**Hand-over after the visit to the state postal operator**

They are tendering for driverless forklifts: trucks that fetch, stack and bring down loads in sorting halls without a driver. Night crews are short, and people on foot share the aisles. The framework covers 200 trucks a year.

**Work**
- 1,500 kg at a 500 mm load centre, lifted 3,000 mm, within 40 s.
- Containers 1,450 mm deep, up to 1,000 kg, evenly filled. Their openings reach the floor and are 100 mm high. The forks must carry at least 80% of the depth without coming out behind.
- Containers stand side by side. Only forks may go under or between them.
- Loads are not strapped and must not slide off.
- 15 moves an hour, driving half the time, 6 h between charges, at 1 m/s or more. Goods doors have 2% ramps.

**Limits**
- Doors 1,400 mm wide and 3,300 mm high; parking bays 3,200 mm long.
- Upper floors allow 2,900 kg for the empty truck.
- Motors rated 6.4 kW together at most.
- Dry, dusty halls, 5 to 35 °C. Hall layouts change often, so nothing may be fixed to the floor. Stock stands 2.5 m high.

**Must fit**
- Fork arms to ISO 2328 class 2A, which they buy separately by tender.
- Their 48 V charging docks touch the truck's right flank, 495 mm above the floor.

**People**
- ISO 3691-4 applies. Anyone must be able to stop the truck from either side.
- Staff on foot must be able to shunt it.
- Cartons of 300 mm and more fall from stacks and must not hit the controls for shunting.

**Money and shop**
The bid ceiling is EUR 60,000, so factory cost should stay near EUR 33,000. Tooling for the whole truck may cost EUR 15,000. We are a steel fabrication and assembly shop; our mill takes pieces up to 1 m long.

# The design

**What the truck has to hold up**

The fork faces will stand 190 mm ahead of the load axle. The rated load then tips the truck with 1,500 kg × 0.69 m = 1,035 kg m. A full container gives 1,000 × 0.915 = 915 kg m, so the rated load governs. With a margin of 1.4 the truck needs about 1,450 kg m behind the axle, which takes 2,300 kg if its centre of mass lies 0.63 m back. The floors cap it at 2,900 kg.

**Decisions**

1. **Ballast, not legs.** A truck with support legs could be far lighter, but its legs would have to pass between containers that stand side by side. So the forks overhang and the body balances them. Ten steel plates of 40 mm, about 100 kg each, lie some 0.95 m behind the axle and give 950 kg m. A cast block would need a pattern, and iron is less dense. Plates also fit on both sides of the chassis plates.

2. **Two mast stages to pass the door.** The carriage's upper rollers reach 410 mm above the floor when it is down. Lifted 3,000 mm in one stage, they would need rails 3,410 mm high, too much for a 3,300 mm door. Two stages close to less than 2,000 mm. Two 40 mm rams push the inner mast 1,500 mm, and chains double that at the carriage.
   - Payload, carriage and forks weigh about 17 kN, the inner mast 1.8 kN. The rams see (2 × 17 + 1.8) kN / 2,513 mm² = 14.2 MPa, against 16 MPa rated. Lifting stops over 15.5 MPa, though, so friction and hose losses, not in this sum, may add 1.3 MPa at most.
   - Each chain pulls 8.5 kN and breaks at 66 kN.
   - The rams stand outside the rails, so the middle stays free for chains, cables and a scanner.

3. **One rolled channel for both stages.** A section of its own for each stage would nest more neatly, but one rolled mast channel of 120 × 50 × 16 mm serves the cost aim. At full lift the stages overlap by 289 mm between rollers, so from the payload each roller takes about 14.7 kN × 0.68 m / 0.289 m / 2 = 17 kN; it is rated 80 kN static. The outer rails' top rollers need the front flange gone. The rail is too long for our mill, so a 90 mm head is milled separately and welded on.

4. **Tilt the forks, not the mast.** Loose loads need the forks tipped back 4°. Tilting the whole mast would swing a load at 3 m by about 210 mm and take the navigation sensor with it. Here the fork carrier hangs on two 22 mm pins, and two 50 mm rams push its foot out, 238 mm below. At 16 MPa they give 2 × 31.4 kN × 0.238 m = 14.9 kN m; the payload asks 14.7 kN × 0.615 m = 9.0 kN m, before the carrier's own weight.

5. **The mast stands on the wheel axles.** Each stub axle passes through a 20 mm side plate, with the wheel outside and a mast foot inside. At 1,800 kg a wheel, the 50 mm axle sees 17.7 kN × 55 mm / 12,300 mm³ = 79 MPa at the plate. Four M12 screws hold the mast 730 mm higher; the payload pulls them with 14.7 × 0.69 / 0.73 = 14 kN together. 42CrMo4 is used for the axles and tilt pins.

6. **One wheel drives, steers and brakes.** Two driven load wheels would need two gearboxes beside the mast. A 250 × 90 mm wheel at the rear turns ±90° under an upright motor, which keeps the body short.
   - The 3 kW motor and 33:1 gearbox give 295 N m, or 2.36 kN at the tyre. A laden truck of 4,100 kg on a 2% ramp, with 2% rolling resistance, needs 1.6 kN.
   - Turning on the spot, empty, takes about 15 kN × 0.7 × 90 mm / √8 = 0.33 kN m. The steering gives 285 N m rated and 600 peak, so standing turns use the peak.
   - Pump, traction and steering motors are 3, 3 and 0.4 kW.

7. **Find the way over the stock.** Floor tape or wire is ruled out. A navigation lidar on a pole looks out at about 2.87 m, above 2.5 m stock and below the door. Two rear safety scanners have their axes 37 mm outside the load wheels, so that each sees along its flank. A third hangs behind the mast and looks ahead under forks raised 300 mm. The laden truck is reckoned to stop in 0.8 m from 0.8 m/s, which has to be measured; from 1 m/s it then needs at most 0.8 m × (1 / 0.8)² = 1.25 m. A 3 m field like that of the rear scanners would end 1.3 m past the fork tips, only 50 mm more. The front scanner therefore reaches 5 m and is set to 4 m, which ends 2.3 m past the tips; it is 95 mm high and hangs 116 mm above the floor. Safety edges run along most of both sides and round the rear.

8. **Forks and pallet sensing.** Bought arms of 100 × 40 × 1,350 mm carry 93% of a container's depth. With their tops at 65 mm they enter with 35 mm to spare. A sprung flap between them tells when the load is home.

9. **Energy and moving lines.** Two 24 V, 150 Ah modules hold 7.2 kWh, which allows 1.2 kW on average for 6 h. The carriage cable and the tilt hose run in grooves beside the chains on the two sheaves. Cables to the drive unit come down the steering axis, so steering only twists them.

10. **Shunting and falling cartons.** A short tiller steers by wire at 0.3 m/s for someone walking beside the truck. A guard of steel tube, with gaps of 60 mm at most between its roof bars, covers the stop button on the hood and the rear of the tiller, and carries the lamps. Ahead of its roof, only about 115 mm stay open to the equipment box behind the mast.

**How 200 a year are made**

- Main plates of chassis, mast and carriage: S355, laser- or plasma-cut, drilled and welded in jigs. A bar through their holes lines up the mast feet and the tilt lugs.
- Mast rails and fork bars: sawn stock; only the short pieces are milled.
- Covers, boxes and trays: bent sheet with simple flanges, no press dies.
- Hood: ABS, vacuum-formed over one male tool, with 3° draft.
- Armrest: printed in PETG.
- Axles, pins, sheaves and hubs: turned.
- Bought: forks, gearbox, motors, cylinders, pump, chains, bearings, batteries, sensors.

**Putting it together, and taking it apart**

1. Weld and coat the chassis; bolt in the ballast.
2. Build the drive unit on its shelf, lower it in and screw it down.
3. Fit tiller column, hydraulic tray, electrical tray and charging contacts, then the batteries.
4. Build the mast lying down: inner mast in from the foot, carriage from the top, then rams, crosshead, sheaves and chains.
5. Hoist the mast in, push in the stub axles, and fit the upper screws.
6. Fit wheels, forks, sensors, pole, covers, bumpers and guard.

To change batteries, the hood and its bars come off, the tiller arm is unpinned and the modules' screws are undone from below; the rear module lifts out and the front one slides into its place. The electrical tray must come out before the drive unit.

**Check against the brief**

- 1,500 kg at 500 mm, and 1,000 kg containers: met if the estimated 2,600 kg lie 0.56 m behind the axle on average (1,450 / 2,600), still to be worked out from the pieces; stability to be tested.
- 3,000 mm in 40 s: speed met, 30 s at 100 mm/s; whether the rated load lifts below the 15.5 MPa cut-off has to be measured, and the cut-off reset if not.
- Fork depth and 100 mm openings: met, 93% and 35 mm spare.
- Only forks among containers: met, the load wheels end 90 mm behind the fork faces.
- Loose loads: 4° back tilt; braking to be tested.
- 1 m/s: met, 1.19 m/s body first and 1 m/s forks first, with the forks raised 300 mm, if the truck stops as reckoned.
- 2% ramp: torque met; grip to be tested, since the laden drive wheel carries only about 500 kg and so needs a friction of 1.6 / 4.9 = 0.33.
- 15 moves an hour for 6 h: to be tested.
- Door: met, 1,184 mm wide and 2,900 mm high. Bay: met, 2,877 mm long.
- 2,900 kg: the design figure is 2,300 kg, but the pieces add up to an estimated 2,600 kg; to be weighed.
- 6.4 kW: met.
- Nothing on the floor, view over stock: met.
- ISO 2328 forks: met at the hooks, missed at the arms, which need M4 threads in their sides for tip sensors and cables. Before release these must be moved to small steel holders bonded to the arms' plain sides; whether the bond outlasts knocks from containers has to be tested. 48 V dock: met at 495 mm; its reach past the side bumper's edge, which stands 124 mm further out than the contacts, to be asked of the buyer and tested; if it is too short, the contacts must stand further out.
- ISO 3691-4: to be tested. Stop buttons on both sides: met. Shunting on foot: met.
- Cartons: too big for the gaps between the roof bars and ahead of them; impact, and falls past the open sides, to be tested.
- Dust and temperature: to be tested; covers and equipment box are not dust-tight, and need filters or seals if dust gets to the electronics.
- Cost and tooling: not costed; the front scanner's price, too, has to be worked out. One mast channel, plate ballast and bent sheet serve the cost; the hood's single tool serves the tooling limit.

Weak spots: the load tyres carry about 1,800 of their 1,900 kg; a load 54 mm off centre uses that up (1,500 × 54 / 810 = 100 kg), so they need a higher rating. Only one wheel brakes, so laden trucks take ramps with the forks uphill. The tilt lugs' roots see an estimated 205 MPa under the rated load, still to be tested; their fatigue life has to be worked out first, and the 20 mm lugs thickened if it falls short. Two changes named above are not yet in the model: it still has the M4 threads in the fork arms and load tyres rated for 1,900 kg.

design.py (build123d, millimetres) builds the pieces and their assembly, and ends with product, the parts list, where each made piece names the folder of its shop programs. Part 1 of 5:

FILE: design.py
"""Driverless counterbalanced forklift, 1,500 kg at 500 mm, 3,000 mm lift.

x runs toward the fork tips, y across, z up; the origin lies on the floor under the load axle.
Plates are drawn from that datum, turned and bought pieces about their own axes.
"""

import math
from functools import cache

from build123d import *


SIDES = (-1, 1)
X, Y, Z = Vector(1, 0, 0), Vector(0, 1, 0), Vector(0, 0, 1)
STANDING = (Align.CENTER, Align.CENTER, Align.MIN)
PITCH = {3: 0.5, 4: 0.7, 5: 0.8, 6: 1, 8: 1.25, 10: 1.5, 12: 1.75, 16: 2, 20: 2.5}
CLEAR = {3: 3.4, 4: 4.5, 5: 5.5, 6: 6.6, 8: 9, 10: 11, 12: 13.5, 16: 17.5, 20: 22}

# Body
FRONT, REAR, HALF, CORNER = -360, -1240, 450, 140
BOTTOM, FLOOR, DECK = 105, 125, 1000
SKIN = 2  # covers
SEAM = -1090  # between side and rear covers
PLATE_IN, PLATE_OUT, PLATE_REAR = 330, 350, -1200
WALL_T, DECK_T, DECK_REAR = 10, 10, -535
FRAME_Z, FRAME_T, FRAME_FRONT = 860, 12, -480
SKIRT_T, SKIRT_TOP, COVER_FOOT, COVER_TOP = 6, 275, 252, 1085
VENTS = [(-272, 698 - 122 * k) for k in range(4)]
VENT_L, VENT_W = 128, 22
LEG_FRONT, LEG_Z, LEG_T, LEG_R = -130, (60, 195), 8, 12
FENDER_T, FENDER_R, FENDER_ARC, FENDER_FOOT = 6, 106, (120, 40), 21  # over each load wheel: inner radius, where its arch begins and ends, and the slope before it
HOOD_SLOPE, HOOD_L, HOOD_H, HOOD_T, HOOD_DRAFT, HOOD_EDGE = 8, 694, 96, 4, 3, 15
HOOD_PLACE = Location((DECK_REAR, 0, DECK - DECK_T), (0, HOOD_SLOPE, 0))
HOOD_BARS, HOOD_BAR = (-40, -300, -580), (20, 12)  # they carry a hand that leans on the hood
HOOD_HOLES = [(x, s * 340, HOOD_T) for s in SIDES for x in HOOD_BARS]
HOOD_STOP, AERIAL_AT = (-500, -200, HOOD_T), (-525, -150, HOOD_T)
ARMREST_AT, ARMREST_HOLES = (-570, -388, HOOD_T), (50, 150)
SIDE_STOP = (-432, 880)
KEY_AT, RESET_AT, SOUNDER_AT = [(-420, z) for z in (800, 750, 700)]  # in the left cover
ISOLATOR_AT, ISOLATOR_HOLES, ISOLATOR_NECK = (-515, 760), (-46, 46), 44  # on the left side plate, its handle outside the cover
INLET_AT, INLET_SIZE = (-515, 590), (70, 50)  # the hand charger's socket, under the isolator and on the same hole spacing
CHARGER, CHARGER_SIZE, CHARGER_HOLES = (-885, 495), (130, 66), (-57, 57)
CHARGER_POLE, CHARGER_STANDOFF, CHARGER_SEAT = (16, 17), 15, 6  # the upper bar's stud; the block stands on the ballast
COVER_GAP = 4  # round what looks through a cover
PULL, PULL_SIZE = (-1015, 805), (56, 166)
DASH_HALF, DASH_X, DASH_FOOT = 290, -337, 725
SIDE_COVER_HOLES = [(-1060, 115), (-940, FRAME_Z + 6), (-520, FRAME_Z + 6)]
REAR_COVER_HOLES = [(s * y, z) for s in SIDES for y, z in ((150, 263), (280, FRAME_Z + 6))]
DASH_HOLES = [(-382, s * 240, DECK + SKIN) for s in SIDES], [(FRONT + SKIN, s * 200, 737) for s in SIDES]

# Bumpers
BUMPER_X, BUMPER_OUT, BUMPER_Z, BUMPER_T, BUMPER_FOOT = (-850, -158), 572, (101, 128), 4, 90
BUMPER_MID = sum(BUMPER_X) / 2
BUMPER_HOLES = [(BUMPER_MID + dx, 113) for dx in (-300, -100, 100, 300)]
EDGE_T, EDGE_HOLES, EDGE_PORT = 20, [(BUMPER_MID + dx, 113) for dx in (-326, 0, 326)], (-550, 400)
TAIL_X, TAIL_HALF, TAIL_TOP, TAIL_T, TAIL_R = -1307, 544, 145, 12, 50
EAR_TIP, EAR_ROOT = Vector(-1215, TAIL_HALF), Vector(-1125, 460)  # the rear bumper splays out to carry a scanner at each corner
EAR_WAY = (EAR_ROOT - EAR_TIP).normalized()
EAR_OUT = Z.cross(EAR_WAY)
TAIL_EDGE_T, TOW_X = 30, -1270
SCANNER_AT, SCANNER_HOLES = (-1255, 492), (-28, 28)  # outside body and load wheel, so that each sees along its whole flank
FRONT_SCANNER_AT, BRACKET_T = (-170, 211), 4  # it hangs behind the mast, and looks ahead under forks that are raised 300
VISOR_TOP, VISOR_T, VISOR_INSET, VISOR_LIP, VISOR_IN, VISOR_SPLAY = 249, 4, 2, 212, 235, (15, 100)
VISOR_CORNER = 35
VISOR_REAR, VISOR_OUT = TAIL_X + VISOR_INSET, TAIL_HALF - VISOR_INSET  # within the bumper, so that the edge has its whole travel
VISOR_HOLES = [(253, 188), (287, 188)]
PILLAR_AT = (-1195, 465)  # props the scanner's guard, inside the scanner's blind sector

# Counterweight: ten slabs, three inside and two outside each side plate
SLAB_L, SLAB_H, SLAB_T, SLAB_SHIFT = 460, 715, 40, 28
SLAB_X, SLAB_BOLTS = -942, [(dx, z) for dx in (-120, 120) for z in (420, 680)]
SLAB_FOOT, SLAB_RELIEF = 30, 12  # a slab clears the chassis's fillet welds, which are left out at its feet

# Drive and steering
DRIVE_X, DRIVE_R, DRIVE_W, WELL_D = -1010, 125, 90, 350
BAY_OUT, BAY_T, BAY_Y, BAY_FRONT, BULKHEAD_T = 205, 20, 185, -723, 15
SHELF_Z, SHELF_T, SHELF_RECESS, SHELF_HOLE = 365, 20, 3, 240
SLEW_BORE, SLEW_OD, SLEW_H, SLEW_PITCH, SLEW_SINK = 160, 295, 35, 227, 10.8
SLEW_Z = SHELF_Z + SHELF_RECESS - SLEW_H
MODULE, RING_TEETH, PINION_TEETH, BACKLASH = 3, 104, 20, 0.15
RING_T, RING_FACE, RING_SEAT = 25, 22, 210
RING_Z, RING_BORE = SLEW_Z - RING_T, SLEW_BORE + 0.2
PINION_X, PINION_W, PINION_BORE = MODULE * (RING_TEETH + PINION_TEETH) / 2, 25, 20
STEER_PILOT = 70
SHELF_HOLES = [(x, s * BAY_Y) for x in (-160, -95, 0, 120, 245) for s in SIDES]
SHELF_EYES = [(60, s * 155) for s in SIDES]  # for the eye bolts that lift the drive unit out
INDEX_Z = 275  # a switch on the left bay wall sees the gearbox pass straight ahead
MOTOR_Z, MOTOR_TOP, BRAKE_H = 372, 620, 48.4
LAYSHAFT_Y, HELICAL_RATIO, BEVEL_RATIO = 85, 4, 8.25

# Load wheels, on stub axles whose inner ends carry the mast
WHEEL_R, WHEEL_IN, WHEEL_W, HUB_D, CAP_D, CAP_T = 100, 355, 100, 132, 112, 6
TYRE_BORE = 140  # over its steel band
TYRE_GRIP = 0.1  # the band is sold with a bore 0.3 under the hub, and is drawn stretched
TIGHT = 0.02  # a bearing's seat under its outer ring, N7
AXLE_D, AXLE_FLANGE, AXLE_FLANGE_T, JOURNAL = 50, 110, 12, 40
WHEEL_BEARING, BEARING_SEATS = (40, 80, 19.75), (31, 66)  # 30208, back to back, from the hub's inner face
HUB_MOUTH, SEAL_W = 22, 8  # a DIN 3760 seal of 50 x 80 x 8 keeps the bearings' grease in and grit out
CAP_RING, CAP_RING_SEAT = (84, 2), 1.5  # an O-ring under the hub cap, squeezed by a quarter
RING_SHIM = (40, 50, 1)  # DIN 988; each is chosen from 0.5 to 2 thick when it is fitted

# Mast: it stands fixed, and both stages are of one rolled channel, 88 inside
RAIL_W, RAIL_H, RAIL_T, RAIL_FOOT = 120, 50, 16, 45
OUTER_X, OUTER_Y, OUTER_TOP = -45, 280, 1920
INNER_X, INNER_TOP = -28, 1925
OUTER_BACK, INNER_BACK = OUTER_X - RAIL_W / 2, INNER_X - RAIL_W / 2
STROKE, OVERTRAVEL = 1500, 15  # the carriage is still so far under the crosshead when the rams stop
ROLLER_D, ROLLER_BORE, ROLLER_W, RACE_D, RACE_W = 87.3, 40, 31, 54, 23  # 20 kN on a roller presses its flange with 730 MPa
STUB_COLLAR, STUB_SPIGOT, PAD_T = 5, 40, 10.5
STUB_FLANGE, STUB_FILLET, STUB_BEVEL = 68, 4, 8  # a stub is welded at both ends: round its flange, 2 under the roller, and in a groove at the back
RAIL_GAP = STUB_COLLAR + RING_SHIM[2]
INNER_Y = OUTER_Y - RAIL_H - RAIL_GAP
FOOT_ROLLER_Z, HEAD_ROLLER_Z, CARRIAGE_ROLLER_Z = 86, 1875, (86, 366)  # on the inner mast, the outer mast and the carriage
GUIDE_T, GUIDE_H, GUIDE_BACK, GUIDE_Z = 20, 35, INNER_BACK + 1, (280, OUTER_TOP)  # the head rollers' track, on each inner rail's back
HEAD_ROLLER_X = GUIDE_BACK + GUIDE_T + RAIL_W / 2 - RAIL_T  # the same play as in a channel
RAIL_HEAD_L = 2 * (OUTER_TOP - HEAD_ROLLER_Z)  # an outer rail's top lacks the front flange, and is welded on, as the whole rail is too long for the mill
WEAR_PLUG_Y, WEAR_PLUG_L, WEAR_PLAY = 245, 30, 0.3  # behind the track, for when the mast rocks back
TIE_T, OUTER_TIE_H, OUTER_TIES, INNER_TIE_T, INNER_TIE_H, INNER_TIES = 15, 200, (190, 805), 12, 100, (90, 1680)
TIE_BACK, TIE_HOLES = OUTER_BACK - TIE_T, (-55, 55)  # halfway up each outer tie, for the scanner's bracket and the harness saddle
BEAM_Z, BEAM_T, BEAM_REAR, BEAM_HOLES = 830, 25, -290, (-150, -80, 80, 150)  # between the side plates; the upper tie is screwed to it
ANCHOR_Z, ANCHOR_T, ANCHOR_REAR, ANCHOR_STUD = 1370, 40, -205, 70
RAM_X, RAM_Y, RAM_D, BARREL_D, BARREL_Z = -52, 310, 40, 55, (265, 1905)
SEAT_T, FOOT_T, FOOT_HOLE, FOOT_PLAY, PORT_Z = 15, 30, 40, 0.5, 315
COLLAR_PLAY = 1  # more than the head rollers have, so that the rams guide nothing
COLLAR_Z, COLLAR_T, CROWN_IN, CROWN_T, CROWN_X, CROWN_TOP = 1878, 12, 350, 10, -130, 1958
BAND_Z, BAND_T, BAND_X, BAND_HOLES = (1340, 1410), 3, -103, (1356, 1394)
HEAD_T, HEAD_WASHER = 50, (8.4, 16, 1.6)  # the crosshead stands on four washers, so that it doesn't pry its screws as it bends
HEAD_HOLES = [(INNER_X + dx, s * (INNER_Y - RAIL_T / 2)) for s in SIDES for dx in (-35, 35)]
SHEAVE_X, SHEAVE_Z, SHEAVE_D, SHEAVE_W, CHAIN_Y, CHAIN_D = -50, 1854, 104, 30, 112, 16
SHEAVE_RIM, SHEAVE_SEAT = 130, 80  # the rims run 6 under the crosshead, which so keeps chain, cable and hose in their grooves
SHEAVE_CLIP, SHEAVE_CLIP_SLOT, SHEAVE_CLIP_LAND = (83.5, 2.5, 8.5), 2.65, 6  # DIN 472 for a bore of 80: groove, thickness, lug; the groove's width and the seat beyond it
CHAIN_R = (SHEAVE_D + CHAIN_D) / 2
CABLE_GROOVE = 21  # beside the chain: on the right for the carriage's cable, on the left for the tilt hose
GROOVE_Y = CHAIN_Y + CABLE_GROOVE
GLAND_D = 25  # M25 x 1.5: its core passes a made-up hose's ends and a cable's plug
MAST_GLAND, YOKE_GLAND = (-114, 147), (44, -123)  # under the sheaves' rims, so that hose and cable rise clear of the crown
LUG_T, SHEAVE_LUG_T, SHEAVE_NECK = 20, 30, 6  # a sheave's stub is longer by its neck, for the weld
HEIGHT_SENSOR_AT, HEIGHT_SENSOR_EARS, WIRE_AT = (255, 300), 55, (74, 270)  # on the left outer rail; its wire ends on the upper bar

# Fork tilt: the bars hang on the cheeks, and two short rams push them out at the foot
TILT_PIVOT, TILT_RANGE = (75, 470), [-4, 2]
TILT_Y, TILT_Z, TILT_REAR, TILT_FRONT = 54, 232, -48, 118
TILT_CLOSED, TILT_STROKE = 157.5, 26  # the cylinders' ends are the stops
TILT_PIN, TILT_BUSH, PIVOT_LUG_T, TILT_SLOT = 22, 25, 12, LUG_T + 1
TILT_GRIP = TILT_SLOT + 2 * PIVOT_LUG_T
TILT_SENSOR_AT, TILT_SENSOR_EARS = (110, 452), 25
CHEEK_ROOT_R, CHEEK_RELIEF, CHEEK_FLARE = 30, 15, (201, 300)  # a cheek's ear carries the whole load: its root is relieved under the crosshead, and the cheek widens between the bars
TILT_LUG_ROOT_R, TILT_LUG_TOE = 18, 8  # the root sweeps round the barrel's corner

# Carriage to ISO 2328 class 2A: 407 over the lips, lips 16 thick and 13 high with a 20 degree flank, 76 above the forks' underside
FORK_X, FORK_L, FORK_W, FORK_T, FORK_Y, FORK_Z, FORK_TOP = 190, 1350, 100, 40, 230, 25, 530
HEEL_R, HEEL_OUT = 20, 45
NOSE_L, NOSE_T, NOSE_R = 100, 16, 30
FACE_X = FORK_X - FORK_T
BAR_T, BAR_H, BAR_HALF, BAR_FOOT, LIP_T, LIP_H, LIP_FLANK, LIP_R = 40, 100, 393, FORK_Z + 76, 16, 13, 20, 4
LIP_ROOT = LIP_T + LIP_H * math.tan(math.radians(LIP_FLANK))
BAR_TOP, BAR_BACK = BAR_FOOT + 407, FACE_X - BAR_T
NOTCHES, NOTCH_W, NOTCH_H = [s * (FORK_Y + 60 * k) for s in SIDES for k in (-2, -1, 0, 1)], 16.5, 8
GATE_W, GATE_H = 90, 30
HOOK_W, HOOK_L, HOOK_T, LATCH_X = 80, 38, 22, -14
CHEEK_OUT, CHEEK_T, POST_T, YOKE_Z, YOKE_T, YOKE_X = INNER_Y - RAIL_H - RAIL_GAP, 20, 15, 150, 30, (-70, 65)
CHEEK_IN, CHEEK_Y, RIB_BACK = CHEEK_OUT - CHEEK_T, CHEEK_OUT - CHEEK_T / 2, 85
REST_W, REST_T, REST_Z, REST_R, REST_MID, REST_HOLES, REST_SHIM = 40, 12, (245, 805), 44, 594, (275, 465), 1.5
REST_IN, SLAT_T, SLATS = BAR_HALF + POST_T + REST_SHIM, 8, [140 * k for k in range(-2, 3)]
FLAP_AT, FLAP_LEAN, FLAP_SWING, FLAP_L, FLAP_HALF, FLAP_STOP = (168, 330), 13, 13, 270, 52, (-4.4, 0, -26)  # pressed home it lies 8 behind the forks' faces
FLAP_PLACE = Location((FLAP_AT[0], 0, FLAP_AT[1]), (0, -FLAP_LEAN, 0))
FLAP_STOP_AT = (FLAP_PLACE * Pos(FLAP_STOP)).position
CHANNEL_HALF, CHANNEL_T, CHANNEL_Z = 56, 3, (50, 572)
CHANNEL_HOLES = [(0, 155), (-30, 450), (30, 450)]
SWITCH_Z, SONAR_Z, CAMERA_Z, CAMERA_HOLES = 254, 375, 542, (-38, 38)  # the switch sees the flap until a pallet stands 28 off the forks' faces
TIP_SENSOR_X, TIP_SENSOR_HOLES = 1405, (-10, 10)
FORK_CLIPS, CLIP_TAB = (400, 750, 1100), 8
JUNCTION_Z, JUNCTION_HOLES = 466, (-80, 80)

# Equipment box and lidar pole
CARRIER_X, CARRIER_Z, CARRIER_T = (-215, -85), (1412, 1765), 3
CARRIER_HOLES = [(-97, z) for z in (1450, 1730)]
BOX_X, BOX_HALF, BOX_Z, LID_LAP = (-403, -227), 278, (1422, 1722), 24
BOX_MID = sum(BOX_Z) / 2
BOX_MOUNTS = [(s * 250, BOX_MID + dz) for s in SIDES for dz in (-120, 120)]
LID_HOLES = [(BOX_X[0] + 13, BOX_MID + dz) for dz in (-100, 100)]
CORE_Y, SWITCH_Y, BOX_PORT_Z = -120, 140, 1470
CORE_SIZE, SWITCH_SIZE = (60, 10), (40, 5)  # depth and sockets
BOX_INLET = -285  # the harness comes in from below
LAMP_PORT = (-360, 1595)
DISPLAY, DISPLAY_HOLES = (170, 105), [(y, BOX_MID + dz) for y in (-95, 95) for dz in (-60, 60)]
POLE_X, POLE_SECTION, POLE_TOP = -165, (50, 80, 3), 2755
POLE_FOOT = ANCHOR_Z + ANCHOR_T
POLE_HOLES, POLE_FOOT_HOLES, POLE_CLIPS, POLE_PORT = [(y, 1930) for y in (-22, 22)], (-62, 62), (2250, 2594), 2040
CRADLE_X, CRADLE_HALF, CRADLE_L, CRADLE_H, CRADLE_T = -177, 82, 116, 85, 3  # the rising sheaves pass 15 beside it, and the crosshead 31 ahead
LIDAR_HOLES = [(x, y) for x in (-42, 42) for y in (-42, 42)]

# Overhead guard
GUARD_X, GUARD_Y, GUARD_SECTION, GUARD_REAR, ROOF_Z = -395, 360, (50, 40, 4), -1078, 1810
GUARD_RISE, GUARD_SWEEP, GUARD_LEAN, GUARD_KNEE, GUARD_FOOT_T = 100, 1800, 14, 150, 10
GUARD_FOOT = DECK + GUARD_FOOT_T
ROOF_BAR, ROOF_BARS = (40, 40, 3), [-1045 + 100 * k for k in range(5)]
GUARD_HOLES = [(x, dy) for x in (-455, -385) for dy in (-48, 48)]
AMBER_Z, BEACON_TURN = 1575, 38

# Tiller
TILLER_X, TILLER_PIVOT, TILLER_LEAN, TILLER_SWING, TILLER_TURN = -468, 70, 15, 40, 90
TILLER_SECTION, TILLER_TAIL, TILLER_L, TILLER_PORT = (50, 40, 3), 28, 165, 80
TILLER_BEARING, SOCKET_NECK, SOCKET_DEEP, SOCKET_T = (25, 47, 12), 68, 45, 12  # 6005
DISC_Z, DISC_T, TILLER_SPRING_AT, TILLER_POST = 20, 8, (45, 100), 120
HEEL_T, STOP_R, DECK_PORT = 20, 48, (TILLER_X + 15, 120)
TILLER_GRIP_Z, DEAD_MAN_R = 310, 36  # along the arm
SPRING_D, SPRING_WIRE = 20, 2.5  # it pulls with 75 N at the upper stop, over three times what the arm's weight needs
TILLER_PLACE = Location((TILLER_X, 0, DECK))
ARM_PLACE = TILLER_PLACE * Location((0, 0, TILLER_PIVOT), (0, -TILLER_LEAN, 0))

# Battery, hydraulics and electrics
BATTERY_X, BATTERY_SIZE, BATTERY_LUG = (-460, -635), (170, 520, 435), 276  # the rear one lifts straight out, the front one slides into its place
BATTERY_PLUS, BATTERY_MINUS, BATTERY_SIGNAL = 190, -190, 230  # along a module
TRAY_T, TRAY_SHIM, TRAY_SIDE, TRAY_SCREW_UP = 6, 2, 62, 42
PACK_TRAY_X, PACK_TRAY_Z, PACK_X = (-545, -373), 625, -455
PACK_PORTS, PORT_OUT, GAUGE_PORT = (25, 60), 81, (20, 32, 150)  # lift and tilt; the lift line's pressure
PACK_HOLES, PUMP_MOTOR_HOLES = [(x, y) for x in (-40, 40) for y in (-30, 30)], [(x, z) for x in (-55, 55) for z in (22, 138)]
PANEL_X, PANEL_Z, PANEL_PORT = (-1175, -750), 863, 80
PANEL_TOP = PANEL_Z + TRAY_T
TRAY_SCREWS = [(x, PANEL_Z + TRAY_SCREW_UP) for x in (-1120, -790)], [(x, PACK_TRAY_Z + TRAY_SCREW_UP) for x in (-520, -400)]
UNITS = {  # on the electrical tray: middle x, y; length, width, height; terminals, signal sockets
    "Traction drive": (-1075, -205, 160, 200, 70, 5, 4),
    "Pump controller": (-850, -215, 150, 180, 60, 4, 4),
    "Steering drive": (-1105, 225, 100, 150, 45, 5, 4),
    "Converter": (-975, 225, 100, 160, 40, 4, 1),
    "Safety relay": (-1118, 22, 100, 240, 85, 0, 27),
    "Main contactor": (-890, -30, 60, 100, 85, 2, 2),
    "Main fuse": (-800, -30, 40, 120, 40, 2, 0),
    "Precharge relay": (-890, 78, 60, 90, 45, 2, 1),
    "Charge contactor": (-800, 78, 60, 90, 75, 2, 1),
    "Branch fuses": (-960, -205, 50, 180, 40, 6, 0),
    "CAN hub": (-990, 95, 100, 90, 30, 0, 6),
}
BOARD_AT, BOARD_SIZE, BOARD_T, BOARD_LIFT = (-835, 200), (100, 140), 1.6, 8
BOARD_HOLES = [(x, y) for x in (-45, 45) for y in (-65, 65)] + [(-32, 11), (25, 11)]
BOARD_OUTPUTS, BOARD_SUPPLY, BOARD_INPUT = [(38, 22 * k) for k in range(-2, 3)], (-38, 44), (-38, -20)
FRAME_PORTS, SKIRT_PORT = ((-955, 950), (-450, 935), (-605, 760)), (165, 168)
WALL_PORT = (-102, 680)


# Features that many pieces share


def facing(point, way, x_dir=None):
    """A place whose z axis points along way."""
    return Plane(origin=point, z_dir=way, x_dir=x_dir).location


def circle(d, count, start=0):
    """Points spaced evenly on a pitch circle."""
    turns = [math.radians(start + 360 * k / count) for k in range(count)]
    return [(d / 2 * math.cos(a), d / 2 * math.sin(a)) for a in turns]


def level(points, z):
    return [(x, y, z) for x, y in points]


def block(x, y, z, mode=Mode.ADD):
    """A box between three pairs of limits."""
    with Locations((sum(x) / 2, sum(y) / 2, sum(z) / 2)):
        Box(abs(x[1] - x[0]), abs(y[1] - y[0]), abs(z[1] - z[0]), mode=mode)


def boss(d, start, way, length, mode=Mode.ADD):
    with Locations(facing(start, way)):
        Cylinder(d / 2, length, align=STANDING, mode=mode)


def holes(d, starts, way, depth):
    with Locations(*[facing(p, way) for p in starts]):
        Cylinder(d / 2, depth, align=STANDING, mode=Mode.SUBTRACT)


def blind_threads(size, starts, way, depth):
    """Tapped holes with the tap drill's run-on and point."""
    core = round(size - PITCH[size], 1)
    drilled = depth + 3 * PITCH[size]
    holes(size, starts, way, depth)
    holes(core, starts, way, drilled)
    with Locations(*[facing(Vector(p) + way * drilled, way) for p in starts]):
        Cone(core / 2, 0, 0.3 * core, align=STANDING, mode=Mode.SUBTRACT)


def outline(plane, *corners):
    """A polygon; a third number at a corner is its radius."""
    with BuildSketch(plane) as sketch:
        Polygon(*[c[:2] for c in corners], align=None)
        for u, v, radius in (c for c in corners if len(c) == 3 and c[2]):
            fillet(sketch.vertices().sort_by_distance((u, v, 0))[0], radius)
    return sketch.sketch


def pane(plane, u, v, radius=0):
    """A rectangle between two pairs of limits."""
    return outline(plane, (u[0], v[0], radius), (u[1], v[0], radius), (u[1], v[1], radius), (u[0], v[1], radius))


def strip(plane, t, *path):
    """The section of bent stock, t thick to the left of the path; a corner's third number is its inner radius."""
    ways = [(Vector(b[:2]) - Vector(a[:2])).normalized() for a, b in zip(path, path[1:])]
    near, far = [], []
    for point, before, after in zip(path, ways[:1] + ways, ways + ways[-1:]):
        shifted = Vector(point[:2]) + Z.cross(before + after) * (t / (1 + before.dot(after)))
        inner = point[2] if len(point) == 3 else 0
        outer = inner and inner + t
        turns_left = before.cross(after).Z > 0
        near.append((*point[:2], outer if turns_left else inner))
        far.append((shifted.X, shifted.Y, inner if turns_left else outer))
    return outline(plane, *near, *far[::-1])


def tube_section(plane, w, h, wall):
    with BuildSketch(plane) as sketch:
        RectangleRounded(w, h, 2 * wall)
        RectangleRounded(w - 2 * wall, h - 2 * wall, wall, mode=Mode.SUBTRACT)
    return sketch.sketch


def turned(*profile):
    """Revolves (diameter, z) corners about z."""
    revolve(outline(Plane.XZ, *[(d / 2, z) for d, z in profile]), Axis.Z)


def gear_section(teeth):
    """Involute teeth of 20 degrees, one of them centred on +x."""
    pitch = MODULE * teeth / 2
    base, tip, root = pitch * math.cos(math.radians(20)), pitch + MODULE, pitch - 1.25 * MODULE
    low = max(base, root + 0.3 * MODULE)

    def involute(radius):
        pressure = math.acos(base / radius)
        return math.tan(pressure) - pressure

    def half(radius):
        return (math.pi * MODULE / 2 - BACKLASH) / (2 * pitch) + involute(pitch) - involute(radius)

    def polar(radius, angle):
        return (radius * math.cos(angle), radius * math.sin(angle))

    step, foot = 2 * math.pi / teeth, half(low) + 0.1 * MODULE / root
    with BuildSketch() as sketch:
        with BuildLine():
            for a in (k * step for k in range(teeth)):
                for s in SIDES:
                    ThreePointArc(*[polar(r, a + s * half(r)) for r in (low, pitch, tip)])
                Line(polar(tip, a - half(tip)), polar(tip, a + half(tip)))
                FilletPolyline(polar(low, a + half(low)), polar(root, a + foot), polar(root, a + step - foot), polar(low, a + step - half(low)), radius=0.35 * MODULE)
        make_face()
    return sketch.sketch


def plan(z, inset, front):
    """The body seen from above."""
    y, x, radius = HALF - inset, REAR + inset, CORNER - inset
    return outline(Plane.XY.offset(z), (front, -y), (front, y), (x, y, radius), (x, -y, radius))


def round_the_rear(z, inset, t, front):
    y, x, radius = HALF - inset, REAR + inset, CORNER - inset - t
    return strip(Plane.XY.offset(z), t, (front, y), (x, y, radius), (x, -y, radius), (front, -y))


def on_hood(point):
    return (HOOD_PLACE * Pos(point)).position


def unit_holes(name):
    length, width = UNITS[name][2:4]
    return [(x, s * (width / 2 - 7)) for s in SIDES for x in ((0,) if length < 100 else (10 - length / 2, length / 2 - 10))]


AXLE_HOLES = circle(84, 4, 45)
CAP_HOLES = circle(96, 3, 90)
WHEEL_HOLES = circle(100, 5, 90)
SLEW_INNER_HOLES, SLEW_OUTER_HOLES = circle(184, 8, 22.5), circle(270, 8, 22.5)
MOTOR_HOLES, BRAKE_HOLES, ENCODER_HOLES = circle(145, 4, 45), circle(112, 3, 90), circle(57.5, 2)
STEER_HOLES = circle(100, 4, 45)
SOCKET_HOLES = circle(2 * STOP_R, 3)
STOP_TURN = math.pi - math.radians(TILLER_TURN) - 2 * math.asin(5 / STOP_R)  # where the heads of two M6 screws meet
TURN_STOPS = [(STOP_R * math.cos(STOP_TURN), s * STOP_R * math.sin(STOP_TURN)) for s in SIDES]
CLINCH = {4: (5.4, 7.9, 2), 6: (8.7, 11, 4)}  # self-clinching nuts: hole, body, height
HOOD_UP = HOOD_PLACE.z_axis.direction
TAIL_EDGE_HOLES = [(Vector(TAIL_X, y, TAIL_TOP - TAIL_T / 2), -X) for y in (-400, -240, -80, 80, 240, 400)]
TAIL_EDGE_HOLES += [(Vector(p.X, s * p.Y, TAIL_TOP - TAIL_T / 2), Vector(way.X, s * way.Y)) for s in SIDES
                    for p, way in ((Vector(SCANNER_AT[0] + 10, TAIL_HALF), Y), (EAR_ROOT - EAR_WAY * 35, EAR_OUT))]
TAIL_SIDE = [(TAIL_X, TAIL_HALF, TAIL_R), (EAR_TIP.X, EAR_TIP.Y, TAIL_R)]


# Chassis


def make_floor_plate():
    with BuildPart() as plate:
        extrude(plan(BOTTOM, SKIN, FRONT - SKIN), FLOOR - BOTTOM, dir=Z)
        fillet(plate.edges().filter_by(Axis.Z).group_by(Axis.X)[-1], 4)
        holes(WELL_D, [(DRIVE_X, 0, FLOOR)], -Z, FLOOR - BOTTOM)
        holes(CLEAR[10], [(x, s * BATTERY_LUG, FLOOR) for x in BATTERY_X for s in SIDES], -Z, FLOOR - BOTTOM)
        holes(30, [(EDGE_PORT[0], s * EDGE_PORT[1], FLOOR) for s in SIDES], -Z, FLOOR - BOTTOM)  # the safety edges' cables
        for s in SIDES:
            blind_threads(8, [(x, s * (HALF - SKIN), z) for x, z in BUMPER_HOLES[:3]], -s * Y, 18)
            blind_threads(6, [(x, s * (HALF - SKIN), z) for x, z in SIDE_COVER_HOLES[:1]], -s * Y, 13)
    return plate.part


def make_side_plate():
    t, top, eaves = PLATE_OUT - PLATE_IN, DECK - DECK_T, on_hood((-600, 0, 0))
    with BuildPart() as plate:
        extrude(outline(Plane.XZ, (PLATE_REAR, FLOOR), (FRONT - SKIN, FLOOR), (FRONT - SKIN, 45), (70, 45, 45), (70, 230, 70), (-170, 230, 100),
                        (-194, 584), (-192, 900, 10), (-257, 936), (-290, top, 10), (DECK_REAR, top), (eaves.X, eaves.Z), (PLATE_REAR, FRAME_Z + FRAME_T)), t / 2, both=True)
        with BuildSketch(Plane.XZ):
            with Locations(*VENTS):
                RectangleRounded(VENT_L, VENT_W, 4, rotation=-45)
        extrude(amount=t, both=True, mode=Mode.SUBTRACT)
        holes(AXLE_D, [(0, -t / 2, WHEEL_R)], Y, t)
        holes(12, [(x, -t / 2, WHEEL_R + z) for x, z in AXLE_HOLES], Y, t)
        holes(CLEAR[16], [(SLAB_X + dx, -t / 2, z) for dx, z in SLAB_BOLTS], Y, t)
        holes(CLEAR[6], [(x, -t / 2, z) for pair in TRAY_SCREWS for x, z in pair], Y, t)
        holes(6, [(x, -t / 2, z + dz) for x, z in (ISOLATOR_AT, INLET_AT) for dz in ISOLATOR_HOLES], Y, t)
        holes(40, [(x, -t / 2, z) for x, z in FRAME_PORTS], Y, t)  # cable ways
        half, deep = HOOD_BAR[0] / 2 + 0.2, HOOD_BAR[1]
        for x in HOOD_BARS:
            extrude(pane(Plane(HOOD_PLACE.position, HOOD_PLACE.x_axis.direction, -Y), (x - half, x + half), (-deep, 5)), t, both=True, mode=Mode.SUBTRACT)
        blind_threads(6, [on_hood((x, 0, -deep)) for x in HOOD_BARS], -HOOD_UP, 14)
    return plate.part


def make_front_wall():
    with BuildPart() as wall:
        block((FRONT - WALL_T, FRONT), (-PLATE_IN, PLATE_IN), (FLOOR, DECK - DECK_T))
        extrude(pane(Plane.YZ.offset(FRONT), (-40, 40), (636, 712), 12), WALL_T, dir=-X, mode=Mode.SUBTRACT)  # the pump's fittings
        holes(PANEL_PORT, [(FRONT, *WALL_PORT)], -X, WALL_T)  # the mast's cables
        holes(6, [(FRONT, y, z) for x, y, z in DASH_HOLES[1]], -X, WALL_T)
    return wall.part


def make_mast_beam():  # about its middle height; hoses and cables rise through its notch
    half = [(TIE_BACK - 40, 45, 15), (TIE_BACK, 45, 0), (TIE_BACK, 195, 10), (-200, 250, 30), (-200, PLATE_IN, 0), (BEAM_REAR, PLATE_IN, 0)]
    with BuildPart() as beam:
        extrude(outline(Plane.XY, *half, *[(x, -y, r) for x, y, r in half[::-1]]), BEAM_T / 2, both=True)
        blind_threads(12, [(TIE_BACK, y, 0) for y in BEAM_HOLES], -X, 26)
    return beam.part


def make_deck():
    with BuildPart() as deck:
        extrude(pane(Plane.XY.offset(DECK), (DECK_REAR, FRONT - SKIN), (SKIN - HALF, HALF - SKIN), 4), DECK_T, dir=-Z)
        holes(SOCKET_NECK + 1, [(TILLER_X, 0, DECK)], -Z, DECK_T)
        holes(6, [(TILLER_X + x, y, DECK) for x, y in SOCKET_HOLES] + [(x, y, DECK) for x, y, z in DASH_HOLES[0]], -Z, DECK_T)
        holes(10, [(x, s * GUARD_Y + dy, DECK) for s in SIDES for x, dy in GUARD_HOLES], -Z, DECK_T)
        holes(20, [(*DECK_PORT, DECK)], -Z, DECK_T)  # tiller cables
    return deck.part


def make_top_frame():
    with BuildPart() as frame:
        extrude(plan(FRAME_Z, SKIN, FRAME_FRONT), FRAME_T, dir=Z)
        block((PLATE_REAR, FRAME_FRONT), (-PLATE_OUT, PLATE_OUT), (FRAME_Z, FRAME_Z + FRAME_T), Mode.SUBTRACT)
        for s in SIDES:
            for x, half in ((PULL[0], 40), (CHARGER[0], 35)):  # room for the pull and for the charging cables
                extrude(pane(Plane.XY.offset(FRAME_Z), (x - half, x + half), (s * 410, s * 470), 10), FRAME_T, dir=Z, mode=Mode.SUBTRACT)
            blind_threads(6, [(x, s * (HALF - SKIN), z) for x, z in SIDE_COVER_HOLES[1:]], -s * Y, 13)
        blind_threads(6, [(REAR + SKIN, y, z) for y, z in REAR_COVER_HOLES if z > SKIRT_TOP], X, 13)
    return frame.part


def make_skirt():
    with BuildPart() as skirt:
        extrude(round_the_rear(FLOOR, SKIN, SKIRT_T, SEAM + 5), SKIRT_TOP - FLOOR, dir=Z)
        tapped = [(y, z) for y, z in REAR_COVER_HOLES if z < SKIRT_TOP] + [(s * y, z) for s in SIDES for y, z in VISOR_HOLES]
        holes(6, [(REAR + SKIN, y, z) for y, z in tapped], X, SKIRT_T)
        holes(25, [(REAR + SKIN, s * SKIRT_PORT[0], SKIRT_PORT[1]) for s in SIDES], X, SKIRT_T)  # scanner and edge cables
    return skirt.part


def make_bay_wall():
    with BuildPart() as wall:
        block((PLATE_REAR, BAY_FRONT - BULKHEAD_T), (-BAY_T / 2, BAY_T / 2), (FLOOR, SHELF_Z))
        blind_threads(10, [(DRIVE_X + x, 0, SHELF_Z) for x, y in SHELF_HOLES[::2]], -Z, 23)
        holes(4, [(DRIVE_X + x, -BAY_T / 2, INDEX_Z) for x in TIP_SENSOR_HOLES], Y, BAY_T)
    return wall.part


def make_bulkhead():
    with BuildPart() as wall:
        block((BAY_FRONT - BULKHEAD_T, BAY_FRONT), (-PLATE_IN, PLATE_IN), (FLOOR, SHELF_Z - 5))
    return wall.part


def make_drive_shelf():  # about the steering axis
    with BuildPart() as shelf:
        extrude(pane(Plane.XY, (PLATE_REAR + 5 - DRIVE_X, BAY_FRONT - BULKHEAD_T - DRIVE_X), (-BAY_OUT, BAY_OUT), 6), SHELF_T, dir=Z)
        for x in {SLAB_X + dx - DRIVE_X for dx, z in SLAB_BOLTS}:  # it lifts out past the counterweight's nuts
            for s in SIDES:
                extrude(pane(Plane.XY, (x - 20, x + 20), (s * 168, s * (BAY_OUT + 20)), 10), SHELF_T, dir=Z, mode=Mode.SUBTRACT)
        holes(SHELF_HOLE, [(0, 0, 0)], Z, SHELF_T)
        holes(SLEW_OD + 0.1, [(0, 0, 0)], Z, SHELF_RECESS)
        holes(CLEAR[10], level(SLEW_OUTER_HOLES, 0), Z, SHELF_T)
        holes(CLEAR[10], level(SHELF_HOLES, 0), Z, SHELF_T)
        holes(12, level(SHELF_EYES, 0), Z, SHELF_T)
        holes(STEER_PILOT, [(PINION_X, 0, 0)], Z, SHELF_T)
        holes(6, [(PINION_X + x, y, 0) for x, y in STEER_HOLES], Z, SHELF_T)
    return shelf.part


def make_leg_box():  # from the side plate's face, about its own middle height
    half, deep = (LEG_Z[1] - LEG_Z[0]) / 2, HALF - PLATE_OUT
    with BuildPart() as leg:
        extrude(strip(Plane.YZ.offset(FRONT + 1), LEG_T, (0, -half), (deep, -half, LEG_R), (deep, half, LEG_R), (0, half)), LEG_FRONT - FRONT - 1, dir=X)
        holes(8, [(BUMPER_HOLES[3][0], deep, s * (sum(LEG_Z) / 2 - BUMPER_HOLES[3][1])) for s in SIDES], -Y, LEG_T)
    return leg.part


def make_leg_end():
    half, deep = (LEG_Z[1] - LEG_Z[0]) / 2, HALF - PLATE_OUT
    with BuildPart() as end:
        extrude(outline(Plane.YZ.offset(LEG_FRONT), (0, -half), (deep, -half, LEG_R + LEG_T), (deep, half, LEG_R + LEG_T), (0, half)), LEG_T, dir=X)
    return end.part


def make_fender():  # about its middle, across the wheel
    def on_arch(angle, radius=FENDER_R, along=0):
        point = Vector(radius, -along).rotate(Axis.Z, angle)
        return (point.X, WHEEL_R + point.Y)

    start, end = FENDER_ARC
    knee, apex = on_arch(start, along=-FENDER_FOOT), on_arch((start + end) / 2, FENDER_R / math.cos(math.radians(start - end) / 2))
    with BuildPart() as fender:
        extrude(strip(Plane.XZ, FENDER_T, (LEG_FRONT + LEG_T, knee[1]), (*knee, 8 * FENDER_T), (*apex, FENDER_R), on_arch(end, along=8)), (WHEEL_IN + WHEEL_W - PLATE_OUT) / 2, both=True)
    return fender.part


def slab_blank():
    back, front, foot = SLAB_SHIFT - SLAB_L / 2, SLAB_SHIFT + SLAB_L / 2, FLOOR + SLAB_RELIEF
    feet = [(SLAB_SHIFT + x + dx, z, r) for x in (-150, 150) for dx, z, r in ((-SLAB_FOOT, foot, 5), (-SLAB_FOOT / 2, FLOOR, 0), (SLAB_FOOT / 2, FLOOR, 0), (SLAB_FOOT, foot, 5))]
    with BuildPart() as slab:
        extrude(outline(Plane.XZ, (back + SLAB_RELIEF, foot, 10), *feet, (front, foot, 15), (front, FLOOR + SLAB_H, 15), (back, FLOOR + SLAB_H, 15),
                        (back, SHELF_Z + 30, 5), (back + SLAB_RELIEF, SHELF_Z + 10, 5)), SLAB_T / 2, both=True)
        holes(22, [(dx, -SLAB_T / 2, z) for dx, z in SLAB_BOLTS], Y, SLAB_T)
    return slab.part


def make_counterweight_slab():  # turned round, it lies further back on the same bolts
    with BuildPart() as slab:
        add(slab_blank())
        holes(60, [(SLAB_SHIFT, -SLAB_T / 2, 600)], Y, SLAB_T)  # for the crane's pin
    return slab.part


def make_charger_slab():  # the outermost on the right; it carries the charging block
    x, z = CHARGER[0] - SLAB_X, CHARGER[1]
    with BuildPart() as slab:
        add(slab_blank())
        extrude(pane(Plane.XZ, (x - 42, x + 42), (z - 42, z + 135), 15), SLAB_T / 2, both=True, mode=Mode.SUBTRACT)  # for terminals and leads, and the crane's pin
        blind_threads(6, [(x + dx, -SLAB_T / 2, z) for dx in CHARGER_HOLES], Y, 12)
    return slab.part


def tray(x, z, screws):
    """It hangs between the side plates, on shims that take up their spacing."""
    y, top = PLATE_IN - TRAY_SHIM, z + TRAY_SIDE
    extrude(strip(Plane.YZ.offset(x[0]), TRAY_T, (-y, top), (-y, z, TRAY_T), (y, z, TRAY_T), (y, top)), x[1] - x[0], dir=X)
    holes(6, [(along, -y, up) for along, up in screws], Y, 2 * y)


def make_electrical_tray():
    with BuildPart() as panel:
        tray(PANEL_X, PANEL_Z, TRAY_SCREWS[0])
        holes(PANEL_PORT, [(DRIVE_X, 0, PANEL_Z)], Z, TRAY_T)
        holes(5, [(u[0] + x, u[1] + y, PANEL_Z) for name, u in UNITS.items() for x, y in unit_holes(name)], Z, TRAY_T)
        holes(3, [(BOARD_AT[0] + x, BOARD_AT[1] + y, PANEL_Z) for x, y in BOARD_HOLES], Z, TRAY_T)
    return panel.part


def make_pump_tray():
    with BuildPart() as panel:
        tray(PACK_TRAY_X, PACK_TRAY_Z, TRAY_SCREWS[1])
        holes(CLEAR[8], [(PACK_X + x, y, PACK_TRAY_Z) for x, y in PACK_HOLES], Z, TRAY_T)
    return panel.part


def make_driver_board():  # switches brake, contactor and valves
    with BuildPart() as board:
        with BuildSketch():
            Rectangle(*BOARD_SIZE)
            with Locations(*BOARD_HOLES):
                Circle(1.6, mode=Mode.SUBTRACT)
        extrude(amount=BOARD_T)
    return board.part


# Covers and bumpers


def side_cover_blank():
    with BuildPart() as cover:
        extrude(strip(Plane.XY.offset(BOTTOM), SKIN, (SEAM + 1, -HALF), (FRONT, -HALF, SKIN), (FRONT, -PLATE_OUT - 1)), COVER_TOP - BOTTOM, dir=Z)
        waist = outline(Plane.XZ, (SEAM, COVER_TOP), (-820, 1017, 150), (-668, 938, 40), (-530, 938, 8), (-512, 978, 8), (-380, DECK), (FRONT, DECK), (FRONT, 1100), (SEAM, 1100))
        extrude(waist, HALF, dir=-Y, mode=Mode.SUBTRACT)
        holes(CLEAR[6], [(x, -HALF, z) for x, z in SIDE_COVER_HOLES], Y, SKIN)
        holes(CLEAR[8], [(x, -HALF, z) for x, z in BUMPER_HOLES[:3]], Y, SKIN)
        holes(22.3, [(SIDE_STOP[0], -HALF, SIDE_STOP[1])], Y, SKIN)
    return cover.part


def make_right_cover():
    with BuildPart() as cover:
        add(side_cover_blank())
        with BuildSketch(Plane.XZ.offset(HALF)):
            with Locations(PULL):
                RectangleRounded(PULL_SIZE[0] + 0.5, PULL_SIZE[1] + 0.5, 4)
            with Locations(CHARGER):
                RectangleRounded(*[size + 2 * COVER_GAP for size in CHARGER_SIZE], 8)
        extrude(amount=-SKIN, mode=Mode.SUBTRACT)
    return cover.part


def make_left_cover():
    with BuildPart() as cover:
        add(mirror(side_cover_blank(), Plane.XZ, mode=Mode.PRIVATE))
        holes(22.3, [(x, HALF, z) for x, z in (KEY_AT, RESET_AT, SOUNDER_AT)], -Y, SKIN)
        holes(ISOLATOR_NECK + 6, [(ISOLATOR_AT[0], HALF, ISOLATOR_AT[1])], -Y, SKIN)
        with BuildSketch(Plane.XZ.offset(-HALF)):
            with Locations(INLET_AT):
                RectangleRounded(*[size + 2 * COVER_GAP for size in INLET_SIZE], 8)
        extrude(amount=SKIN, mode=Mode.SUBTRACT)
    return cover.part


def make_rear_cover():
    with BuildPart() as cover:
        extrude(round_the_rear(COVER_FOOT, 0, SKIN, SEAM), COVER_TOP - COVER_FOOT, dir=Z)
        holes(CLEAR[6], [(REAR, y, z) for y, z in REAR_COVER_HOLES], X, SKIN)
        with BuildSketch(Plane.YZ.offset(REAR)):  # cooling air for motor and drives
            with Locations((0, 520), (0, 930)):
                with GridLocations(130, 20, 3, 4):
                    SlotOverall(110, 8)
        extrude(amount=SKIN, mode=Mode.SUBTRACT)
    return cover.part


def make_dash_cover():
    step = DASH_FOOT + 30
    with BuildPart() as cover:
        extrude(strip(Plane.XZ, SKIN, (FRONT - 35, DECK), (FRONT, DECK, SKIN), (DASH_X, DECK + FRONT - DASH_X, SKIN), (DASH_X, step, SKIN), (FRONT, step, SKIN), (FRONT, DASH_FOOT)), DASH_HALF, both=True)
        holes(CLEAR[6], DASH_HOLES[0], -Z, SKIN)
        holes(CLEAR[6], DASH_HOLES[1], -X, SKIN)
    return cover.part


def hood_form(inset, foot, front):
    """The hood's outer shape, less inset all round, from foot up."""
    with BuildPart() as form:
        for z in (foot, HOOD_T - inset):
            lean = inset + (z + HOOD_H) * math.tan(math.radians(HOOD_DRAFT))
            y, x, radius = HALF - 3.5 - lean, lean - HOOD_L, CORNER - 2 - lean
            with BuildSketch(Plane.XY.offset(z)):
                add(outline(Plane.XY, (front, -y), (front, y), (x, y, radius), (x, -y, radius)))
        loft()
        fillet([e for e in form.edges().group_by(Axis.Z)[-1] if e.center().X < front - 1], HOOD_EDGE - inset)
    return form.part


def make_hood():
    with BuildPart() as hood:
        add(hood_form(0, -HOOD_H, -3))
        add(hood_form(HOOD_T, -HOOD_H - 5, 5), mode=Mode.SUBTRACT)
        holes(12, HOOD_HOLES, -Z, HOOD_T)  # wide, so that the plastic can grow
        holes(22.5, [HOOD_STOP], -Z, HOOD_T)
        holes(12.5, [AERIAL_AT], -Z, HOOD_T)
        holes(CLEAR[5], [Vector(ARMREST_AT) + X * x for x in ARMREST_HOLES], -Z, HOOD_T)
    return hood.part


def make_hood_bar():  # from the hood's underside; the hood's screws clamp it in the side plates' notches
    w, h = HOOD_BAR
    with BuildPart() as bar:
        block((-w / 2, w / 2), (-PLATE_OUT, PLATE_OUT), (-h, 0))
        holes(CLEAR[6], [(0, y, 0) for x, y, z in HOOD_HOLES[::len(HOOD_BARS)]], -Z, h)
    return bar.part


def make_armrest():
    rows = [(-14, 44, 34, 52), (0, 66, 8, 62), (30, 74, 0, 64), (120, 74, 0, 44), (200, 64, 0, 18), (220, 48, 0, 8)]  # x, width, underside, top
    with BuildPart() as pad:
        for x, width, low, high in rows:
            with BuildSketch(Plane.YZ.offset(x)):
                with Locations((0, (low + high - 6) / 2)):
                    RectangleRounded(width, high - low + 6, min(0.4 * (high - low + 6), 16))
        loft(ruled=True)
        split(bisect_by=Plane.XY)
        holes(4, [(x, 0, 0) for x in ARMREST_HOLES], Z, 16)
    return pad.part


def make_side_bumper():  # about its own middle, from the cover's face
    (low, top), deep, middle = BUMPER_Z, BUMPER_OUT - HALF, BUMPER_MID
    with BuildPart() as bumper:
        extrude(strip(Plane.YZ, BUMPER_T, (deep, low), (deep, top, BUMPER_T), (0, top, BUMPER_T), (0, BUMPER_FOOT)), BUMPER_X[1] - middle, both=True)
        holes(CLEAR[8], [(x - middle, 0, z) for x, z in BUMPER_HOLES], Y, BUMPER_T)
        holes(15, [(x - middle, deep, z) for x, z in BUMPER_HOLES], -Y, BUMPER_T)  # the screws go in through these
        holes(4, [(x - middle, deep, z) for x, z in EDGE_HOLES], -Y, BUMPER_T)
        for s in SIDES:  # the edge's cable passes under the floor
            block((s * 36, s * 56), (0, BUMPER_T), (BUMPER_FOOT, BOTTOM), Mode.SUBTRACT)
    return bumper.part

def make_rear_bumper():
    with BuildPart() as bumper:
        half = [*TAIL_SIDE, (EAR_ROOT.X, EAR_ROOT.Y, 4)]
        extrude(outline(Plane.XY.offset(TAIL_TOP), *half, *[(x, -y, r) for x, y, r in half[::-1]]), TAIL_T, dir=-Z)
        extrude(plan(TAIL_TOP, SKIN, FRONT), TAIL_T, dir=-Z, mode=Mode.SUBTRACT)  # it is welded round the skirt
        holes(CLEAR[5], [(SCANNER_AT[0] + x, s * SCANNER_AT[1], TAIL_TOP) for s in SIDES for x in SCANNER_HOLES], -Z, TAIL_T)
        holes(6, [(PILLAR_AT[0], s * PILLAR_AT[1], TAIL_TOP) for s in SIDES], -Z, TAIL_T)
        holes(30, [(TOW_X, 0, TAIL_TOP)], -Z, TAIL_T)
        for point, way in TAIL_EDGE_HOLES:
            blind_threads(4, [point], -way, 9)
    return bumper.part


def make_left_scanner_guard():
    t, top, bend = VISOR_T, VISOR_TOP, 2 * VISOR_T
    skirt, inner, nose = REAR + SKIN, HALF - CORNER - 5, EAR_TIP.X - 15
    splay = Plane(EAR_TIP - EAR_OUT * VISOR_INSET, EAR_OUT, EAR_WAY)
    near, far = (splay.from_local_coords((-bend, 0, along)) for along in VISOR_SPLAY)
    with BuildPart() as guard:
        with BuildSketch(Plane.XY.offset(top)):
            Polygon((VISOR_REAR + bend, VISOR_IN), (skirt - bend, VISOR_IN), (skirt - bend, inner + 6), (far.X, inner + 6), (far.X, far.Y), (near.X, near.Y), (nose, VISOR_OUT - bend),
                    (VISOR_REAR + VISOR_CORNER, VISOR_OUT - bend), (VISOR_REAR + bend, VISOR_OUT - VISOR_CORNER), align=None)
            with Locations((REAR + CORNER, HALF - CORNER)):
                Circle(CORNER + 3, mode=Mode.SUBTRACT)
        extrude(amount=-t)
        extrude(strip(Plane.YZ.offset(VISOR_REAR + VISOR_CORNER), t, (VISOR_OUT, VISOR_LIP), (VISOR_OUT, top, t), (VISOR_OUT - bend - 1, top)), nose - VISOR_REAR - VISOR_CORNER, dir=X)
        extrude(strip(splay.offset(VISOR_SPLAY[0]), t, (0, VISOR_LIP), (0, top, t), (-bend - 1, top)), VISOR_SPLAY[1] - VISOR_SPLAY[0], dir=EAR_WAY)
        extrude(strip(Plane.XZ.offset(-VISOR_IN), t, (VISOR_REAR + bend + 1, top), (VISOR_REAR, top, t), (VISOR_REAR, VISOR_LIP)), VISOR_OUT - VISOR_CORNER - VISOR_IN, dir=Y)
        extrude(strip(Plane.XZ.offset(-VISOR_IN), t, (skirt, 175), (skirt, top, t), (skirt - bend - 1, top)), inner - VISOR_IN, dir=Y)
        holes(CLEAR[6], [(skirt, y, z) for y, z in VISOR_HOLES], -X, t)
        holes(CLEAR[6], [(*PILLAR_AT, top)], -Z, t)
    return guard.part


def make_right_scanner_guard():
    with BuildPart() as guard:
        add(mirror(make_left_scanner_guard(), Plane.XZ, mode=Mode.PRIVATE))
    return guard.part


def make_scanner_bracket():
    (x, z), screws = FRONT_SCANNER_AT, OUTER_TIES[0] + OUTER_TIE_H / 2
    with BuildPart() as bracket:
        extrude(strip(Plane.XZ, BRACKET_T, (x - 45, z), (TIE_BACK, z, BRACKET_T), (TIE_BACK, screws + 15)), 70, both=True)
        holes(CLEAR[6], [(TIE_BACK, y, screws) for y in TIE_HOLES], -X, BRACKET_T)
        holes(CLEAR[5], [(x, y, z) for y in SCANNER_HOLES], Z, BRACKET_T)
    return bracket.part


# Overhead guard

LEAN = math.radians(GUARD_LEAN)
GUARD_SLANT = (ROOF_Z - GUARD_FOOT - GUARD_RISE - GUARD_SWEEP * math.sin(LEAN) - GUARD_KNEE * (1 - math.sin(LEAN))) / math.cos(LEAN)
KNEE_AT = Vector(GUARD_X - GUARD_SWEEP * (1 - math.cos(LEAN)) - GUARD_SLANT * math.sin(LEAN) - GUARD_KNEE * math.cos(LEAN), 0, ROOF_Z - GUARD_KNEE)
SLANT_FOOT = Vector(GUARD_X - GUARD_SWEEP * (1 - math.cos(LEAN)), 0, GUARD_FOOT + GUARD_RISE + GUARD_SWEEP * math.sin(LEAN))
AMBER_AT = Vector(SLANT_FOOT.X - (AMBER_Z - SLANT_FOOT.Z) * math.tan(LEAN), 0, AMBER_Z)
AMBER_HOLES = [Vector(-math.sin(LEAN), 0, math.cos(LEAN)) * along for along in (-28, 28)]


def on_knee(angle):
    return KNEE_AT + Vector(math.cos(math.radians(angle)), 0, math.sin(math.radians(angle))) * GUARD_KNEE


BEACON_AT = on_knee(BEACON_TURN)
BEACON_HOLES = [on_knee(BEACON_TURN + a) - BEACON_AT for a in (-7, 7)]


def make_guard_post():
    foot, rise = Vector(GUARD_X, 0, GUARD_FOOT), Vector(GUARD_X, 0, GUARD_FOOT + GUARD_RISE)
    width = GUARD_SECTION[1]
    with BuildPart() as post:
        with BuildLine() as path:
            Line(foot, rise)
            TangentArc(rise, SLANT_FOOT, tangent=Z)
            Line(SLANT_FOOT, on_knee(GUARD_LEAN))
            ThreePointArc(on_knee(GUARD_LEAN), on_knee(50), on_knee(90))
            Line(on_knee(90), (GUARD_REAR, 0, ROOF_Z))
        sweep(tube_section(Plane(foot), *GUARD_SECTION), path.wire())
        lamps = [AMBER_AT + p for p in AMBER_HOLES] + [BEACON_AT + p for p in BEACON_HOLES]
        holes(4, [p - Y * width / 2 for p in lamps], Y, width)  # through both walls, so that one post serves both sides
    return post.part


def make_roof_bar():
    with BuildPart() as bar:
        extrude(tube_section(Plane.XZ, *ROOF_BAR), GUARD_Y - GUARD_SECTION[1] / 2, both=True)
    return bar.part


def make_guard_foot():
    with BuildPart() as foot:
        extrude(pane(Plane.XY, (-472, FRONT - SKIN), (-64, 64), 8), GUARD_FOOT_T, dir=Z)
        holes(CLEAR[10], level(GUARD_HOLES, 0), Z, GUARD_FOOT_T)
        holes(12, [(GUARD_X, 0, 0)], Z, GUARD_FOOT_T)  # vents the post
    return foot.part


# Tiller, about its column on the deck


def beside_arm(lean, out, along):
    """A point in the arm's own terms when it leans back so far, as x and z over the deck."""
    point = (Location((0, 0, TILLER_PIVOT), (0, -lean, 0)) * Pos(out, 0, along)).position
    return (point.X, point.Z)


TILLER_PINS = [(0, TILLER_PIVOT), beside_arm(TILLER_LEAN, -30, -22), beside_arm(TILLER_LEAN + TILLER_SWING, -30, 32), TILLER_SPRING_AT]  # pivot, two stops, spring
TILLER_GAP = TILLER_SECTION[1] / 2 + 0.5
DEAD_MAN_AT = beside_arm(TILLER_LEAN + TILLER_SWING / 2, 0, DEAD_MAN_R)


def make_tiller_socket():
    seat, width = TILLER_BEARING[1] - TIGHT, TILLER_BEARING[2]
    low = -SOCKET_DEEP
    with BuildPart() as socket:
        turned((seat + 1, low), (SOCKET_NECK - 2, low), (SOCKET_NECK, low + 1), (SOCKET_NECK, 0), (120, 0), (120, SOCKET_T - 2), (116, SOCKET_T), (seat + 1, SOCKET_T),
               (seat, SOCKET_T - 0.5), (seat, SOCKET_T - width), (42, SOCKET_T - width), (42, low + width), (seat, low + width), (seat, low + 0.5))
        with Locations(*level(SOCKET_HOLES, SOCKET_T)):
            CounterSinkHole(CLEAR[6] / 2, 6.75, SOCKET_T, counter_sink_angle=90)
        holes(6, level(TURN_STOPS, 0), Z, SOCKET_T)
        blind_threads(4, level(ENCODER_HOLES, low), Z, 10)
    return socket.part


def make_tiller_column():
    d, low = TILLER_BEARING[0], -SOCKET_DEEP
    with BuildPart() as column:
        turned((0, -72), (19, -72), (20, -71.5), (20, low - 4), (d - 1, low - 4), (d, low - 3.5), (d, low - 1.3), (23.9, low - 1.3), (23.9, low), (d, low),
               (d, SOCKET_T), (31, SOCKET_T), (31, DISC_Z), (20, DISC_Z), (20, DISC_Z + 5.5), (19, DISC_Z + 6), (0, DISC_Z + 6))
    return column.part


def make_tiller_disc():
    with BuildPart() as disc:
        boss(124, (0, 0, DISC_Z), Z, DISC_T)
        holes(20.3, [(0, 0, DISC_Z)], Z, DISC_T)
        holes(6, [(-STOP_R, 0, DISC_Z)], Z, DISC_T)  # its screw's head stops on two that stand on the socket
    return disc.part


def make_tiller_cheek():
    foot = DISC_Z + DISC_T
    with BuildPart() as cheek:
        extrude(outline(Plane.XZ, (-54, foot), (54, foot), (64, 116, 16), (-40, 116, 30), (-56, 76, 16)), DISC_T / 2, both=True)
        holes(10, [(x, -DISC_T / 2, z) for x, z in TILLER_PINS], Y, DISC_T)
        holes(8, [(DEAD_MAN_AT[0], -DISC_T / 2, DEAD_MAN_AT[1])], Y, DISC_T)
    return cheek.part


def make_tiller_arm():  # about its pivot
    w, h, wall = TILLER_SECTION
    half = math.radians(TILLER_SWING / 2)
    with BuildPart() as arm:
        extrude(tube_section(Plane.XY.offset(-TILLER_TAIL), *TILLER_SECTION), TILLER_TAIL + TILLER_L, dir=Z)
        holes(10, [(0, -h / 2, 0)], Y, h)
        holes(CLEAR[6], [(0, -h / 2, TILLER_L - 20)], Y, h)
        holes(CLEAR[6], [(w / 2, 0, TILLER_POST)], -X, wall)
        holes(12, [(0, h / 2, TILLER_PORT)], -Y, wall)  # the head's cable
        holes(10.5, [(s * DEAD_MAN_R * math.sin(half), h / 2, DEAD_MAN_R * math.cos(half)) for s in SIDES], -Y, wall)  # the dead-man switch loses the arm in the first and last 8 degrees
    return arm.part


def make_tiller_heel():  # backs the wall that strikes the upper stop
    w, h, wall = TILLER_SECTION
    x, y = w / 2 - wall, h / 2 - wall - 0.3
    with BuildPart() as heel:
        extrude(pane(Plane.XY.offset(-TILLER_TAIL), (-x, x - 0.6), (-y, y), 4), HEEL_T, dir=Z)
    return heel.part


TILLER_SPRING = [Vector(TILLER_X + x, 0, DECK + z) for x, z in (TILLER_SPRING_AT, beside_arm(TILLER_LEAN, 38, TILLER_POST))]
TILLER_SPRING_WAY = (TILLER_SPRING[1] - TILLER_SPRING[0]).normalized()
TILLER_SPRING_L = round((TILLER_SPRING[1] - TILLER_SPRING[0]).length + 10, 1)  # its hooks go round the pin and the post


def coil(outer, wire, length):
    with BuildPart() as spring:
        Cylinder(outer / 2, length, align=STANDING)
        Cylinder(outer / 2 - wire, length, align=STANDING, mode=Mode.SUBTRACT)
    return spring.part
